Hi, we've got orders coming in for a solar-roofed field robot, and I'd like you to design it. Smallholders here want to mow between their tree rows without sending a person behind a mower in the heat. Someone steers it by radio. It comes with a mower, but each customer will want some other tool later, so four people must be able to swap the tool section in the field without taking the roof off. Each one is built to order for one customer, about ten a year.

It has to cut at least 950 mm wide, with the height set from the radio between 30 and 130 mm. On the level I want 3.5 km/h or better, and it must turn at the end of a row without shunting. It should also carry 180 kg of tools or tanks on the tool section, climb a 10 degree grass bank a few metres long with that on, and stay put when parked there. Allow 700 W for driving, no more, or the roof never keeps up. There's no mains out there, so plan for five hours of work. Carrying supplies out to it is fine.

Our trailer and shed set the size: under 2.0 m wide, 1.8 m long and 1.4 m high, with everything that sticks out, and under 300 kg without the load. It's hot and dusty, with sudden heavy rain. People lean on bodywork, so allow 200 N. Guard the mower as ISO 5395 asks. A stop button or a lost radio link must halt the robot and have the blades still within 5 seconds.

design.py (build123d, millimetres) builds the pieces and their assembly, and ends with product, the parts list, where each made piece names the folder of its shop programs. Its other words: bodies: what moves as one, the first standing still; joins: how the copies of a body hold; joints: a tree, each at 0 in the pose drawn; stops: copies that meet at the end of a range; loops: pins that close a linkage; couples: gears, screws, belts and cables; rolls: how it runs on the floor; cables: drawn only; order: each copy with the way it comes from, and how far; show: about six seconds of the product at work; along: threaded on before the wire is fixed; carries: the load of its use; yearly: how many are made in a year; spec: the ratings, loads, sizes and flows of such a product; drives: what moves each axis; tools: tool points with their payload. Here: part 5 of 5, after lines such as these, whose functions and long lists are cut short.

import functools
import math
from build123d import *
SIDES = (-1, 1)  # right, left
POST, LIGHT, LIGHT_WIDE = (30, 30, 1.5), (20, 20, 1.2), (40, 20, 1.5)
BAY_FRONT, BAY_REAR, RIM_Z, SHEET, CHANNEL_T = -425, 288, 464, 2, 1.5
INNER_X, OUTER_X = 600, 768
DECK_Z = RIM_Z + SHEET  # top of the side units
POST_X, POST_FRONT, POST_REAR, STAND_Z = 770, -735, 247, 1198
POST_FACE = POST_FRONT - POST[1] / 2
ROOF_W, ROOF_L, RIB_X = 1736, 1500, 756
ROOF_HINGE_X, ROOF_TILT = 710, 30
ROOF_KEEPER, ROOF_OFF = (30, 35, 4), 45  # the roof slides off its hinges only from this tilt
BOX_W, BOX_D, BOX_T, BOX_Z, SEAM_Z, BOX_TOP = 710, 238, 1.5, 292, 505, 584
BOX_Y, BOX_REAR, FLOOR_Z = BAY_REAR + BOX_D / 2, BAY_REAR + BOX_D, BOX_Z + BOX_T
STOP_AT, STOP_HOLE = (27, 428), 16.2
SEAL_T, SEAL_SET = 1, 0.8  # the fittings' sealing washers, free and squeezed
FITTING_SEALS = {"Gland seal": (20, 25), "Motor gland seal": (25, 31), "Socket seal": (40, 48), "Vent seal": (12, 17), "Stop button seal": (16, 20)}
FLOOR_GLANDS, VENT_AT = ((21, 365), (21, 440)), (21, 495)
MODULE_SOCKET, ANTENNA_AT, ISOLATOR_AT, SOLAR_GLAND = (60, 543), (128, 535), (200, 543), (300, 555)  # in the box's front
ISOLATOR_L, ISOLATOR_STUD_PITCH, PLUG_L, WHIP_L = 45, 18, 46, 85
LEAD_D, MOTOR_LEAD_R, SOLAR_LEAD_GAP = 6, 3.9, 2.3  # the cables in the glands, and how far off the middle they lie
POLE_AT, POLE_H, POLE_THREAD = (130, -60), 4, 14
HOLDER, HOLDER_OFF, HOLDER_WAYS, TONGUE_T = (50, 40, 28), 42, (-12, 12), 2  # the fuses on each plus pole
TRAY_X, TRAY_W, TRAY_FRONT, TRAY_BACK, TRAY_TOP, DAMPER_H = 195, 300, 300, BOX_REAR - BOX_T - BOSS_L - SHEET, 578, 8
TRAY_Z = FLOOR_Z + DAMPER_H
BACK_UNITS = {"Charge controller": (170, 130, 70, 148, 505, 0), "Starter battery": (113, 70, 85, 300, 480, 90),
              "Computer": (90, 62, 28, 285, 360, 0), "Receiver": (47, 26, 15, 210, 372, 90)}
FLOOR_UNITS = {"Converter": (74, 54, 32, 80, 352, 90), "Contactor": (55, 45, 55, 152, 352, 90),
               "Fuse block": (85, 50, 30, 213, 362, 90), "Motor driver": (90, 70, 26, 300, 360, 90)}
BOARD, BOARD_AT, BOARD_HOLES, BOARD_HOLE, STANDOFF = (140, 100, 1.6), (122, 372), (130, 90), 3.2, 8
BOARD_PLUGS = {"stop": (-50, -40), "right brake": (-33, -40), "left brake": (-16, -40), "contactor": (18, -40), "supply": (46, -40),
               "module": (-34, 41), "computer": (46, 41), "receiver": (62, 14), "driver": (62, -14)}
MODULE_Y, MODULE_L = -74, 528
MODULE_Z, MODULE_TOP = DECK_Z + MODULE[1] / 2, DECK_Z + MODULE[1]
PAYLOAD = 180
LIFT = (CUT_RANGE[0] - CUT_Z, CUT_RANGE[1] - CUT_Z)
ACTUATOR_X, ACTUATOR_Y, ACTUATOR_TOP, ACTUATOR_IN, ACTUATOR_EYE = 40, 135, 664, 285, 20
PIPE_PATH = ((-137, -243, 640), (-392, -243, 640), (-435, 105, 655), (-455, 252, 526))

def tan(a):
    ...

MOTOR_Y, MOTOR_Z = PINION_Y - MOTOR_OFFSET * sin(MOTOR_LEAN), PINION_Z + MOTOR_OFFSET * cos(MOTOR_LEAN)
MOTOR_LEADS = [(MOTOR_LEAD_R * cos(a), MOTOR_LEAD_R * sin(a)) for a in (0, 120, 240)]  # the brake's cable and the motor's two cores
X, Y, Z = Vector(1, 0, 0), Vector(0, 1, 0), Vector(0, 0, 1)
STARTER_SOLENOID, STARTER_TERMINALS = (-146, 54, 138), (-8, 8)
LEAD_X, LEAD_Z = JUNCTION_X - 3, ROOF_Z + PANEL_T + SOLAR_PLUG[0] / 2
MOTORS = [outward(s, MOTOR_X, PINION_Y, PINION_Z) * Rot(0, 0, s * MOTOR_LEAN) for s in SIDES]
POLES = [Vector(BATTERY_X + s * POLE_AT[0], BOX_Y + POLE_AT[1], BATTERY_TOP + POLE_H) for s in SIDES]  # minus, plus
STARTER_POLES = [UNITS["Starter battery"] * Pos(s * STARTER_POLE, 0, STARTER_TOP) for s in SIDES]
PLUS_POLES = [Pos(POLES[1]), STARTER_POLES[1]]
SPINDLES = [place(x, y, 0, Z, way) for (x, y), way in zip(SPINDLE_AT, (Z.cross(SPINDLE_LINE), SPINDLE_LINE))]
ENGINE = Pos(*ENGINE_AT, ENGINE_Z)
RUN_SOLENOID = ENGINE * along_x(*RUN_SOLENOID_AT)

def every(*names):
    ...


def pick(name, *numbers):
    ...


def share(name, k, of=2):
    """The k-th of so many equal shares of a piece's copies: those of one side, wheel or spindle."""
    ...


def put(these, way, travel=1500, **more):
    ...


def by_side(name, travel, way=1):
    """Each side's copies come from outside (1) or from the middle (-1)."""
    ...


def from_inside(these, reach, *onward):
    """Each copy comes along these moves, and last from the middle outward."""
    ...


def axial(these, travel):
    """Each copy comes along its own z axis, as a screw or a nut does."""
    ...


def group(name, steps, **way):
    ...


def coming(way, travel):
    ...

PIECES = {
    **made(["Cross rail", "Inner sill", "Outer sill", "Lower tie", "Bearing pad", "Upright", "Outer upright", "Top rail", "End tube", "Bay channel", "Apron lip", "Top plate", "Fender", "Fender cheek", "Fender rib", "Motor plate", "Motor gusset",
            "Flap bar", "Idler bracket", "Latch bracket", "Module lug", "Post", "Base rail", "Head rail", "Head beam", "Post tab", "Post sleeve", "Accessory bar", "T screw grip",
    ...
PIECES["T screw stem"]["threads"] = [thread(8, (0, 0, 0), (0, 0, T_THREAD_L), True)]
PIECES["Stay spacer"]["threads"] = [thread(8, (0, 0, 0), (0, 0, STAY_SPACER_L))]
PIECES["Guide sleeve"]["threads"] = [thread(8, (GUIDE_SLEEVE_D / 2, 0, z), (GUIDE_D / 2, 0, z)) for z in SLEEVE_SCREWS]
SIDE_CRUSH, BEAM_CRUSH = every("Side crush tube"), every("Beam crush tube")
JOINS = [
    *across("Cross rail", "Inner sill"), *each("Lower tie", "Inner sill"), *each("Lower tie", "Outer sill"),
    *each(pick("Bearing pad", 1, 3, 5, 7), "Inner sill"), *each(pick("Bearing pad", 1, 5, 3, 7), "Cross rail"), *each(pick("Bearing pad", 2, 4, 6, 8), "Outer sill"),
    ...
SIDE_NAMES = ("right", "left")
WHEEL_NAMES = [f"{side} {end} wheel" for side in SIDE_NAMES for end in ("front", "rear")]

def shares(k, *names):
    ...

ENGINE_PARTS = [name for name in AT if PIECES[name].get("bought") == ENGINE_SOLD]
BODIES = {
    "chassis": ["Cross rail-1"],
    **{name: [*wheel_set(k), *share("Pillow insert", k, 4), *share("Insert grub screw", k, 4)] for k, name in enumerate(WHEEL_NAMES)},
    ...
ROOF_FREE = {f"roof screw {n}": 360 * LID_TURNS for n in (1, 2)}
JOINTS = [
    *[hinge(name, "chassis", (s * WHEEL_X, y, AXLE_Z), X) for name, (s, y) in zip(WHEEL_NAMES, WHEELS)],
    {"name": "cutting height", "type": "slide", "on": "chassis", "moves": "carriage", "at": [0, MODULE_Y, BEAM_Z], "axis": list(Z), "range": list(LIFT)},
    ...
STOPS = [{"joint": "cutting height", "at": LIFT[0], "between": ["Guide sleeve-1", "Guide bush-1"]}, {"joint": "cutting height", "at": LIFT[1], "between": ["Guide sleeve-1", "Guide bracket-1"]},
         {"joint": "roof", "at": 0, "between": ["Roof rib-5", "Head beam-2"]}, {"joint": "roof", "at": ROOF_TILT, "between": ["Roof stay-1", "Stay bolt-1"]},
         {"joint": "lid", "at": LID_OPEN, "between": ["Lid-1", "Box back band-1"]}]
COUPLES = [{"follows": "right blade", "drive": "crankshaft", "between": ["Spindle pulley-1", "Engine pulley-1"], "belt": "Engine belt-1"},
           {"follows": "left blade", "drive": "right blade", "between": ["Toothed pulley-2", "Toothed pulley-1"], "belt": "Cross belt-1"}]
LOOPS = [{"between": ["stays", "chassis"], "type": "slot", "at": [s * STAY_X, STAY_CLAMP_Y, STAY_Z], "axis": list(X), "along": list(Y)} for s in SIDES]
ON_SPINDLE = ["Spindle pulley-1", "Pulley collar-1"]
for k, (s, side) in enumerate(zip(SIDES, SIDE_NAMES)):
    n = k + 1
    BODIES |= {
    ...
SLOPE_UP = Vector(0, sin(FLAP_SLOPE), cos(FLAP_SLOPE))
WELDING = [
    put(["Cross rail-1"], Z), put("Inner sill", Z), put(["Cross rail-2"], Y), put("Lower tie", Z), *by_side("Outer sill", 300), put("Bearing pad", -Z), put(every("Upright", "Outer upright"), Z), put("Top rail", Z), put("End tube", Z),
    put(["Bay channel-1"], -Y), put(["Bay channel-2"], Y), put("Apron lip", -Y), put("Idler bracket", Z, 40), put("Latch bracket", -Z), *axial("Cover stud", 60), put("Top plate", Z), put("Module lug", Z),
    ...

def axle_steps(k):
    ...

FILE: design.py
def motor_steps(k):
    inboard = -X * SIDES[k]
    return group(f"motor {k + 1}", [put(shares(k, "Gearmotor", "Gearmotor output", "Gearmotor rotor"), Z), put(shares(k, "Brake key"), Plane(MOTORS[k]).x_dir, 100), put(shares(k, "Brake disc", "Brake"), inboard, 100),
                                    put(shares(k, "Brake screw"), inboard, 100)], path=[list(inboard * 45), [0, 0, -400]])


def spindle_steps(k):
    n = k + 1
    return group(f"spindle {n}", [
        put(shares(k, "Spindle housing"), Z), put(shares(k, "Spindle flange"), -Z), put(shares(k, "Hood collar"), -Z), put([f"Bearing outer ring-{2 * n}", f"Bearing inner ring-{2 * n}"], Z), put(shares(k, "Circlip"), Z),
        *group(f"shaft {n}", [put(shares(k, "Spindle shaft"), Z), put(shares(k, "Blade hub"), -Z), put(shares(k, "Drive pin"), -Z),
                              put([f"Bearing outer ring-{2 * n - 1}", f"Bearing inner ring-{2 * n - 1}"], Z), put(shares(k, "Bearing spacer"), Z)], **coming(-Z, 600)),
        put(shares(k, "Pulley spacer"), Z), put(shares(k, "Pulley key"), Plane(SPINDLES[k]).x_dir), put(shares(k, "Toothed pulley"), Z), put([ON_SPINDLE[k]], Z),
        put(shares(k, "Spindle washer"), Z), put(shares(k, "Spindle nut"), Z)], **coming(Z, 600))


def swung_on(name, joint, angle, way):
    """A door is swung off its studs, and then slides off its hinge pins."""
    at = next(j for j in JOINTS if j["name"] == joint)
    return {"put": [f"@{name}"], "turn": {"at": at["at"], "axis": at["axis"], "angle": angle}, "path": way}


# Every weldment is finished and coated before anything is bolted to it; the order lists each where it is first needed
ORDER = [
    *WELDING, *motor_steps(0), *motor_steps(1), *by_side("Motor bolt", 60), *[step for k in range(4) for step in axle_steps(k)], put("Bearing bolt", -Z),
    *[{"put": shares(k, f"{name} chain"), "in_place": "opened"} for name in ("Drive", "Coupling") for k in (0, 1)],
    *by_side("Idler washer", 100), *by_side("Idler roller", 100), *by_side("Idler screw", 100), *from_inside("Idler nut", 400, (0, 0, 1200)),
    # the box's contents
    put("Tray damper", Z, 400),
    *group("tray", [put("Equipment tray", Z), put("Board standoff", Y), put("Control board", -Y), put("Board screw", -Y), put(every(*BACK_UNITS), -Y), put(share("Unit screw", 0), -Y),
                    put(every(*FLOOR_UNITS), Z), put(share("Unit screw", 1), Z),
                    put("Starter fuse holder", -Y), put(pick("Pole bolt", 3, 4), -Y), put(["Pole boot-2"], -Y)], **coming(Z, 400)),
    put("Tray nut", Z, 400), {"put": every("Tray bolt"), "path": [[0, -100, 0], [0, 0, 300]]},
    put("Battery mat", Z, 400), put("Battery", Z, 400), put("Battery rod", Z, 400), put("Battery bar", Z, 400), *axial("Battery nut", 100), put("Pole fuse holder", Z, 100), put(pick("Pole bolt", 1, 2), Z, 100), put(["Pole boot-1"], Z, 100),
    *axial(every(*FITTING_SEALS), 60), *axial(every("Motor gland", "Solar gland", "Box vent", "Antenna", "Isolator"), 60), put(every("Module socket", "Module plug"), -Y, 60),
    *axial(every("Motor gland nut", "Gland nut", "Vent nut"), 20), *axial("Socket nut", 60), put("Stop button", Y), put("Stop button nut", -Y, 40),
    # the mower module
    {"group": "module", "steps": [
        put(["Module cross-1"], Z), *by_side("Module side", 100), *axial(SIDE_CRUSH[:8], 60), put(["Module cross-2"], Y), put("Handle", Z), put("Actuator hook", -Z), put("Hanger", -Y), put("Strut", -Z), put("Basket end", -Z), put("Foot crush tube", -Z), put("Basket cross", -Z),
        put("Knee brace", Y, 400), put(pick("Guide bush", 1, 2), Z), put("Lower bush bolt", -Z), put(share("Bush nut", 0), Z),
        *group("carriage", [put(["Carriage beam-1"], Z), put(every("Carriage end", "Carriage rung"), Z), put(["Carriage beam-2"], Y), put(BEAM_CRUSH, Z), *by_side("Guide sleeve", 100), put("Belt post arm", Z),
                            put("Engine leg", Z), put("Engine plate", Z), put("Mast arm", Y), put("Mast", Y), put("Mast lug", Y), put("Belt post", -Y), put(["Short bolt-4"], -Z),
                            put(every("Actuator", "Actuator rod"), Y), put("Actuator bolt", X), put("Actuator nut", -X)], **coming(Z, 600)),
        put("Guide bracket", Z), *axial(pick("Module bolt", 1, 2, 3, 4), 100), *from_inside(pick("Module nut", 1, 2, 3, 4), 70, (0, 0, 400)),
        put(pick("Guide bush", 3, 4), Z), put("Upper bush bolt", Z), put(share("Bush nut", 1), -Z, 30), put("Guide rod", Z), *axial("Rod set screw", 100), put("Float pin", X), put("Float nut", -X),
        *spindle_steps(0), *spindle_steps(1), put("Beam bolt", Z), put("Beam nut", -Z), put("Hood pillar", -Z), put("Pillar bolt", Z),
        {"put": ["Cross belt-1"], "in_place": "wound"},  # endless: it goes on with the left pulley, the spindles slid together and the blades' pins at right angles
        *group("engine", [put(every(*ENGINE_PARTS), Z), put("Engine key", X, 200), put("Engine pulley", -Z), put(["Shaft end washer-3"], -Z), put(["Shaft end bolt-3"], -Z),
                          put("Run solenoid", X), put("Solenoid bolt", X)], **coming(Z, 400)),
        {"put": ["Short bolt-1"], "path": [[0, 0, -40], [0, 12, 0], [-250, 0, 0], [0, 0, 600]]}, put(pick("Short bolt", 2, 3), -Z, 30),
        {"put": ["Engine belt-1"], "in_place": "wound"},  # endless: it is laid in with the engine slid to the right
        *group("exhaust", [put("Exhaust pipe", Z), put("Exhaust stay", -Z), put("Exhaust foot", -Z)], path=[[-26, 0, 0], [0, 0, 500]]), put("Exhaust bolt", -Z), put("Exhaust nut", Z, 30),
        *group("hood", [put("Blade hood", Z), *[put([c], -Z) for c in every("Hood wall", "Hood hoop")], put("Hood skid", -Z)], **coming(-Z, 400)), put("Hood bolt", -Z), put("Hood nut", Z, 30),
        put("Blade", -Z), put(pick("Shaft end washer", 1, 2), -Z), put(pick("Shaft end bolt", 1, 2), -Z)]},
    # it goes in and comes out whole, with its hood and blades on; under the tilted roof it passes the front posts tipped 25 degrees nose up
    {"put": ["@module"], "path": [[0, 0, 500], [0, -30, 0], [0, 0, 1200]]}, *axial(pick("Module bolt", 5, 6, 7, 8), 60), put("Module shim", Z, 100), *axial(pick("Module nut", 5, 6, 7, 8), 30),
    # doors
    {"group": "lid", "steps": [put("Lid", Z), put([*pick("Small hinge socket", 5, 6), "Lid rib-1"], -Z), put("Lid gasket", -Z), put("Lid seal", Z)]}, swung_on("lid", "lid", 30, [[30, 0, 0], [0, 500, 0]]), put("Lid screw", Z, 100),
    *[step for k, (s, side) in enumerate(zip(SIDES, SIDE_NAMES)) for step in (
        {"group": f"{side} flap", "steps": [put([f"Flap-{k + 1}"], Z), put(share("Small hinge socket", k, 3), -SLOPE_UP)]}, swung_on(f"{side} flap", f"{side} flap", 60, [[s * 24, 0, 0], [0, 0, 900]]),
        {"group": f"{side} cover", "steps": [put(shares(k, "Cover strip"), Z), put([f"{side.title()} cover foot-1"], -Z), put(shares(k, "Cover head"), Z), put(shares(k, "Cover hinge socket"), Z)]},
        swung_on(f"{side} cover", f"{side} cover", 30, [[0, 36, 0], [s * 500, 0, 0]]))],
    *axial(every("Cover nut", "Flap nut"), 60),
    # roof
    put("Accessory bar", Z, 500), *[step for n in range(1, 7) for step in group(f"T screw {n}", [put([f"T screw stem-{n}"], Z), put([f"T screw grip-{n}"], -Y)], **coming(-Y, 100))],
    {"group": "roof", "steps": [put("Roof middle", Z), *by_side("Roof side", 100), put("Roof rib", Z), put(["Roof edge-1"], -Y), put(["Roof edge-2"], Y), put(every("Stay lug", "Roof keeper", "Roof catch"), -Z), put("Roof hinge socket", -Y),
                                *[put(shares(k, "Panel laminate", "Panel cells", "Junction box"), Z) for k in (0, 1)], put(every("Panel screw", "Panel side screw", "Plug clip"), Z), put("Solar plug", Z)]},
    swung_on("roof", "roof", ROOF_OFF, [[36, 0, 0], [0, 0, 600]]),
    *group("stays", [put("Stay link", Z), *by_side("Roof stay", 100)], path=[[0, 0, -200], [0, -1200, 0]]), *from_inside("Stay screw", 80, (0, 0, -200), (0, -1200, 0)),
    put("Stay spacer", -Z, 200), *by_side("Stay bolt", 100), *from_inside("Stay wing nut", 80, (0, 0, -200), (0, -1200, 0)), *axial("Roof screw", 600),
]


def cable(d, finish, *runs):
    """Each run is a body and the corners that the cable rounds on it; from one run to the next it hangs free."""
    through = []
    for body, *corners in runs:
        corners = [Vector(c) for c in corners]
        ways = [(b - a).normalized() for a, b in zip(corners, corners[1:])]
        points = [(corners[0], ways[0])]
        for corner, come, go in zip(corners[1:], ways, ways[1:]):
            cut = 3.2 * d * tan(come.get_angle(go) / 2)
            points += [(corner - come * cut, come), (corner + go * cut, go)]
        through += [[body, [round(v, 2) for v in at], [round(v, 3) for v in way]] for at, way in [*points, (corners[-1], ways[-1])]]
    return {"d": d, "finish": f"{finish} rubber", "through": through}


def wire(d, finish, *corners):
    return cable(d, finish, ("chassis", *corners))


def stud(unit, k, of):
    length, _, height, x, y, _ = FLOOR_UNITS[unit]
    return Vector(x, y + (k - (of - 1) / 2) * length / of, TRAY_Z + SHEET + height + 10)


def arch(start, end, z):
    return start, (start.X, start.Y, z), (end.X, end.Y, z), end

def plug(name, y):
    """From a connector of the control board straight out to this y."""
    x, z = BOARD_AT[0] + BOARD_PLUGS[name][0], BOARD_AT[1] + BOARD_PLUGS[name][1]
    return (x, TRAY_BACK + SHEET - STANDOFF - BOARD[2], z), (x, y, z)


def to_motor(k, lead, x, r):
    """Down through a floor gland and along under the box to the front of a motor or brake."""
    s, (gx, gy), (dy, dx) = SIDES[k], FLOOR_GLANDS[k], MOTOR_LEADS[lead]
    y, under = MOTOR_Y - 70 - (LEAD_D + 1) * lead, BOX_Z - 17
    return (gx + dx, gy + dy, 228), (gx + s * 130, y, under), (s * (BOX_W / 2 + 20), y, under), (s * (BOX_W / 2 + 70), y, MOTOR_Z), (s * x, y, MOTOR_Z), (s * x, MOTOR_Y - r, MOTOR_Z)


def over_gland(k, lead, z):
    return FLOOR_GLANDS[k][0] + MOTOR_LEADS[lead][1], FLOOR_GLANDS[k][1] + MOTOR_LEADS[lead][0], z


def from_panel(at, dx, dz, depth, y):
    """From the back of a fitting in the box's front straight in to this y."""
    return (at[0] + dx, BAY_REAR - SEAL_SET + depth, at[1] + dz), (at[0] + dx, y, at[1] + dz)


def from_isolator(pole, stud, y):
    return from_panel(ISOLATOR_AT, pole * ISOLATOR_STUD_PITCH / 2, stud * ISOLATOR_STUD_PITCH / 2, ISOLATOR_L + 10, y)


def from_fuse(battery, way, run):
    """Out of a pole's fuse holder, over its boot."""
    return [(PLUS_POLES[battery] * Pos(HOLDER[0] / 2 - HOLDER_OFF + x, HOLDER_WAYS[way], HOLDER[2] - POLE_H - 6)).position for x in (0, run)]


def down_to_box(k):
    """A solar lead down the left front post, over the fender and along the side unit into the box."""
    x, (gx, gz) = POST_X - POST[0] / 2 - 6, SOLAR_GLAND
    wide, _, _, middle, *_ = BACK_UNITS["Charge controller"]
    runs = (((POST_X + 30, POST_FRONT + 22, 1140), (x, POST_FRONT + 22, 1125), (x, POST_FRONT - 4, 1065), (x, POST_FRONT - 4, 570)),
            ((700, -620, 462), (690, -590, 462)), ((665, -420, DECK_Z + 8), (665, -150, DECK_Z + 8)), ((660, 60, DECK_Z + 55), (655, 150, DECK_Z + 55)),
            ((570, 225, DECK_Z + 55), (gx, 225, gz), (gx, 458, gz), (middle + wide / 2 + SOLAR_LEAD_GAP * k, 458, gz)))
    return [("chassis", *[Vector(c) + Vector(-1, 1, 1) * SOLAR_LEAD_GAP * k for c in run]) for run in runs]


def tie(z, front):
    right, left, rear = POST_X - POST[0] / 2 - 14, POST_X + POST[0] / 2 + 2.5, POST_FRONT + POST[1] / 2 + 2.5
    return wire(2, "black", (POST_X, rear, z), (right, rear, z), (right, front - 2.5, z), (left, front - 2.5, z), (left, rear, z), (POST_X, rear, z))


def in_pipe(end, corner):
    """A point 30 inside one end of the exhaust pipe."""
    return Vector(PIPE_PATH[end]) + (Vector(PIPE_PATH[corner]) - Vector(PIPE_PATH[end])).normalized() * 30


def from_plug(dx, dz, y, way):
    x, z = MODULE_SOCKET[0] + dx, MODULE_SOCKET[1] + dz
    return "chassis", (x, PLUG_END, z), (x, y, z), (x + 45 * way, y, z - 8)


MINUS, STARTER_MINUS = POLES[0] + Z * 4, (STARTER_POLES[0] * Pos(0, 0, 4)).position
FUSES = [stud("Fuse block", k, 5) for k in range(5)]  # in, control, computer, converter, minus bar
FACE = {name: TRAY_BACK - unit[2] for name, unit in BACK_UNITS.items()}
DRIVER, CONVERTER = [Vector(*FLOOR_UNITS[name][3:5], TRAY_Z + SHEET + FLOOR_UNITS[name][2]) for name in ("Motor driver", "Converter")]
EDGE_X, PLUG_END = ROOF_W / 2 + 14, BAY_REAR - SEAL_SET - 5.5 - PLUG_L
SOLENOID = [ENGINE.position + STARTER_SOLENOID + (0, y, 10) for y in STARTER_TERMINALS]
RUN_END, ACTUATOR_LEAD = (RUN_SOLENOID * Pos(0, 0, 40)).position, Vector(ACTUATOR_X, ACTUATOR_Y + 38, 635)

# Rails
#   25.6 V, 38 A rated and 90 A for 10 s: battery - 80 A fuse on its pole (10 mm2) - isolator - contactor - motor driver; the minus bar is on the fuse block
#     the resistor across the contactor charges the driver before it closes, and the diode takes braking current back when it is open
#   41 V, 12.2 A: both panels in series (4 mm2) - charge controller - 20 A (6 mm2) - 40 A fuse on the pole, so that it charges with the isolator open
#   25.6 V, 5 A: isolator - 5 A fuse - control board, whose regulator gives 5 V, 0.5 A to the microcontroller and the receiver; 2 A fuse - computer; 5 A fuse - converter
#   12.8 V, 150 A at breakaway and 70 A cranking: starter battery - 80 A fuse on its pole - the isolator's second pole - module's plug - the engine's starter (10 mm2)
#   12.8 V, 5 A: 7.5 A fuse on the starter battery's pole - the converter, which charges it, and the board's start relay (0.75 mm2)
#   A cable of two or more cores is drawn as one, to its plus terminal, and lugs and their boots are left out
# Loads and inputs
#   traction motors, 19 A rated each: the driver's two channels, limited to 45 A and folded back to 19 A after 10 s; two 6 mm2 cores through each floor gland
#   brakes, 0.6 A each: a MOSFET of the control board each, 2 x 0.75 mm2 beside the motor's cores
#   height actuator, 1.5 A: two reversing relays of the board; starter's solenoid and run solenoid: a relay each; all in the module's 5 x 0.75 mm2
#   run solenoid: the engine fires only while it has current; a pulled plug or a broken core lets the lever earth the ignition and brake the blades
#   stop button: its NC contact feeds the contactor's coil, the brakes and all four relays, so it cuts the traction, sets the brakes, halts the actuator and drops the run solenoid
#   receiver: its antenna stands outside the box; four pulse inputs of the board, whose watchdog drops the same loads; driver and computer: two pulse outputs and a serial line
CABLES = [
    # traction battery
    wire(7, "red", *from_fuse(0, 0, 160), (130, 372, 552), *from_isolator(-1, 1, 372)[::-1]),
    wire(7, "black", MINUS, (MINUS.X, FUSES[4].Y, MINUS.Z + 3), (FUSES[4].X, FUSES[4].Y, MINUS.Z + 3), FUSES[4]),
    wire(5, "red", *from_fuse(0, 1, 50), (20, 470, 563), (63, 470, 563)),
    wire(7, "red", *from_isolator(-1, -1, 372), (191, 372, 480), stud("Contactor", 0, 2) + Z * 70, stud("Contactor", 0, 2)),
    wire(7, "red", *arch(stud("Contactor", 0, 2), FUSES[0], 398)),
    wire(7, "red", *arch(stud("Contactor", 1, 2), DRIVER + (-15, -25, 0), 438)),
    wire(7, "black", FUSES[4] - Z * 5, (DRIVER.X - 15, FUSES[4].Y - 8, FUSES[4].Z + 30), DRIVER + (-15, 26, 0)),
    wire(5, "black", FUSES[4] - Z * 5, (180, 420, 395), (180, 460, 405), (180, 460, 440)),
    wire(4, "black", FUSES[2], FUSES[2] + Z * 55, (300, FUSES[2].Y, FUSES[2].Z + 55), (305, 450, 375), (305, FACE["Computer"], 375)),
    # starter battery
    wire(5, "black", *arch(FUSES[3], CONVERTER + Y * 20, 385)),
    wire(4, "red", CONVERTER - Y * 20, CONVERTER + (0, -20, 120), (312, 376, 455), (312, 376, 530), *from_fuse(1, 0, 25)[::-1]),
    wire(3, "red", *from_fuse(1, 0, 16), (285, 395, 521), (240, 428, 521), *plug("module", 428)[::-1]),
    wire(7, "red", *from_fuse(1, 1, 29), *from_isolator(1, -1, 382)[::-1]),
    wire(7, "red", *from_isolator(1, 1, 420), *from_panel(MODULE_SOCKET, 7, 5, 14, 420)[::-1]),
    wire(7, "black", STARTER_MINUS, STARTER_MINUS - Y * 30, FUSES[4] + (8, -6, 70), FUSES[4]),
    wire(7, "black", *from_panel(MODULE_SOCKET, -7, 5, 14, 408), (53, 408, 425), FUSES[4] + (-8, 6, 80), FUSES[4]),
    # control board and radio
    wire(5, "black", *plug("supply", 465), (213, 430, 318), (213, 404.5, 318)),
    wire(4, "black", *plug("contactor", 379.5)),
    wire(4, "black", *plug("stop", 470), (STOP_AT[0], 470, STOP_AT[1]), (STOP_AT[0], BOX_REAR + SEAL_SET - 30, STOP_AT[1])),
    wire(8, "grey", *plug("module", 418), *from_panel(MODULE_SOCKET, 0, -7, 14, 418)[::-1]),
    wire(4, "grey", *plug("receiver", 475), (210, 475, 386), (210, FACE["Receiver"], 386)),
    wire(3, "black", *from_panel(ANTENNA_AT, 0, 0, 10, 325), (235, 425, 425), (218, 465, 360), (218, FACE["Receiver"], 360)),
    wire(3, "grey", *plug("driver", 460), (315, 460, 320), (315, 405, 320)),
    wire(3, "grey", *plug("computer", 480), (260, 460, 375), (260, FACE["Computer"], 375)),
    # motors and brakes
    *[wire(LEAD_D, colour, DRIVER + (6 + 8 * n, 0, 0), DRIVER + (6 + 8 * n, 0, 140 + 8 * n), over_gland(0, n, DRIVER.Z + 140 + 8 * n), *to_motor(0, n, 510 + 10 * n, 50.5)) for n, colour in ((1, "red"), (2, "black"))],
    *[wire(LEAD_D, colour, (275 + 8 * n, 405, 320), (275 + 8 * n, 430 + 7 * n, 320), over_gland(1, n, 322 + 8 * n), *to_motor(1, n, 510 + 10 * n, 50.5)) for n, colour in ((1, "red"), (2, "black"))],
    wire(LEAD_D, "grey", *plug("right brake", 420), (FLOOR_GLANDS[0][0], 415, 348), over_gland(0, 0, 348), *to_motor(0, 0, 464, 38)),
    wire(LEAD_D, "grey", *plug("left brake", 458), over_gland(1, 0, 348), *to_motor(1, 0, 464, 38)),
    # solar leads, with a loop at the roof's hinge, and their ties
    cable(LEAD_D, "black", ("roof", (LEAD_X, ROOF_L / 4 - 55, LEAD_Z), (LEAD_X, 62 - ROOF_L / 4, LEAD_Z))),
    cable(LEAD_D, "black", ("roof", (LEAD_X, -ROOF_L / 4 - 55, LEAD_Z), (LEAD_X, -630, LEAD_Z), (EDGE_X, -680, LEAD_Z), (EDGE_X, -690, STAND_Z - 10)), *down_to_box(-1)),
    cable(LEAD_D, "black", ("roof", (LEAD_X, ROOF_L / 4 + 62, LEAD_Z), (LEAD_X, 722, LEAD_Z), (EDGE_X + 10, 726, LEAD_Z), (EDGE_X + 10, 720, STAND_Z - 22), (EDGE_X - 38, 650, STAND_Z - 4),
                            (EDGE_X - 38, -620, STAND_Z - 4), (EDGE_X - 38, -660, STAND_Z - 25)), *down_to_box(1)),
    tie(1045, POST_FACE - LIGHT[1]), tie(780, POST_FACE), tie(590, POST_FACE),
    # the module's leads hang in loops that follow the cutting height; the control cable branches at the actuator
    cable(7, "red", from_plug(-5, 5, 210, -1), ("carriage", (-115, 130, 625), (-133, 75, SOLENOID[1].Z), SOLENOID[1])),
    cable(7, "black", from_plug(-5, -5, 210, -1), ("carriage", (-75, 100, 566), (-47, 45.8, 566))),
    cable(8, "black", from_plug(5, 0, 208, 1), ("carriage", ACTUATOR_LEAD + X * 70, ACTUATOR_LEAD + X * 22)),
    cable(6, "black", ("carriage", ACTUATOR_LEAD + (22, 0, -9), ACTUATOR_LEAD + (140, -30, -9), RUN_END + X * 30, RUN_END)),
    cable(3, "black", ("carriage", ACTUATOR_LEAD - X * 22, ACTUATOR_LEAD - X * 60, (-165, 90, SOLENOID[0].Z), (-165, SOLENOID[0].Y, SOLENOID[0].Z), SOLENOID[0])),
]

product = {
    "name": "Solar-roofed agricultural robot platform with mower module",
    "yearly": 10,
    "pieces": PIECES, "bodies": BODIES, "joins": JOINS, "joints": JOINTS, "stops": STOPS, "loops": LOOPS, "couples": COUPLES, "cables": CABLES, "order": ORDER,
    "rolls": {"along": [0, -1, 0], "wheels": [[name, tyre] for name, tyre in zip(WHEEL_NAMES, every("Tyre"))]},
    "drives": [
        # 350 W at 3000 rpm is 1.11 N m; through 9.78 x 60 / 9 at 85 % that is 61 N m, and 145 at 45 A; on the level the motors run at 3700 rpm, or 4.1 km/h
        # at 400 kg a slope of 10 degrees in grass asks 94 N m a side, and a turn on the spot 120; empty, 59 and 75
        # the brakes hold 196 N m at the wheels, where that slope asks 130, and are too weak to rear the robot up
        *[{"joint": f"{side} rear wheel", "by": shares(k, "Gearmotor", "Gearmotor rotor"), "rated": 61, "peak": 145, "speed": 340, "brake": True} for k, side in enumerate(SIDE_NAMES)],
        {"joint": "cutting height", "by": ["Actuator rod-1", "Actuator-1"], "rated": 1500, "peak": 1500, "speed": 6, "brake": True},  # its screw locks itself, and it has no brake
        # 3000 rpm gives 84 m/s at the blades' tips; the flywheel brake's 5 N m and the engine's drag stop their 0.065 kg m2 in 3 s
        {"joint": "crankshaft", "by": ["Engine block-1", "Engine crankshaft-1"], "rated": 10, "peak": 12, "speed": 18000, "brake": True}],
    # one load lies across both side tubes of the module, half of it on each
    "tools": [{"on": side, "at": [s * INNER_X, MODULE_Y, MODULE_TOP], "payload_kg": PAYLOAD / 2} for s, side in zip(SIDES, every("Module side"))],
    "carries": [{"on": every("Module side"), "newtons": 1800}],
    "show": [{"move": {"crankshaft": 720, "cutting height": LIFT[1]}, "seconds": 1.5}, {"move": {"roll": 700, "crankshaft": 2160}, "seconds": 2, "steady": True},
             {"move": {"cutting height": 0, "crankshaft": 2880, "roll": 1000}, "seconds": 1.2},
             {"move": ROOF_FREE, "seconds": 0.5}, {"move": {"roof": ROOF_TILT}, "seconds": 1.2}, {"move": {"roof": 0}, "seconds": 1}],
    "spec": {"grams": 220000, "size": [ROOF_W, ROOF_L, None], "volts": 25.6, "watts": 700,
             "flows": [{"of": "exhaust gas", "bar": 0.05, "in": list(in_pipe(0, 1)), "out": list(in_pipe(-1, -2)), "bore": 18}]},
}
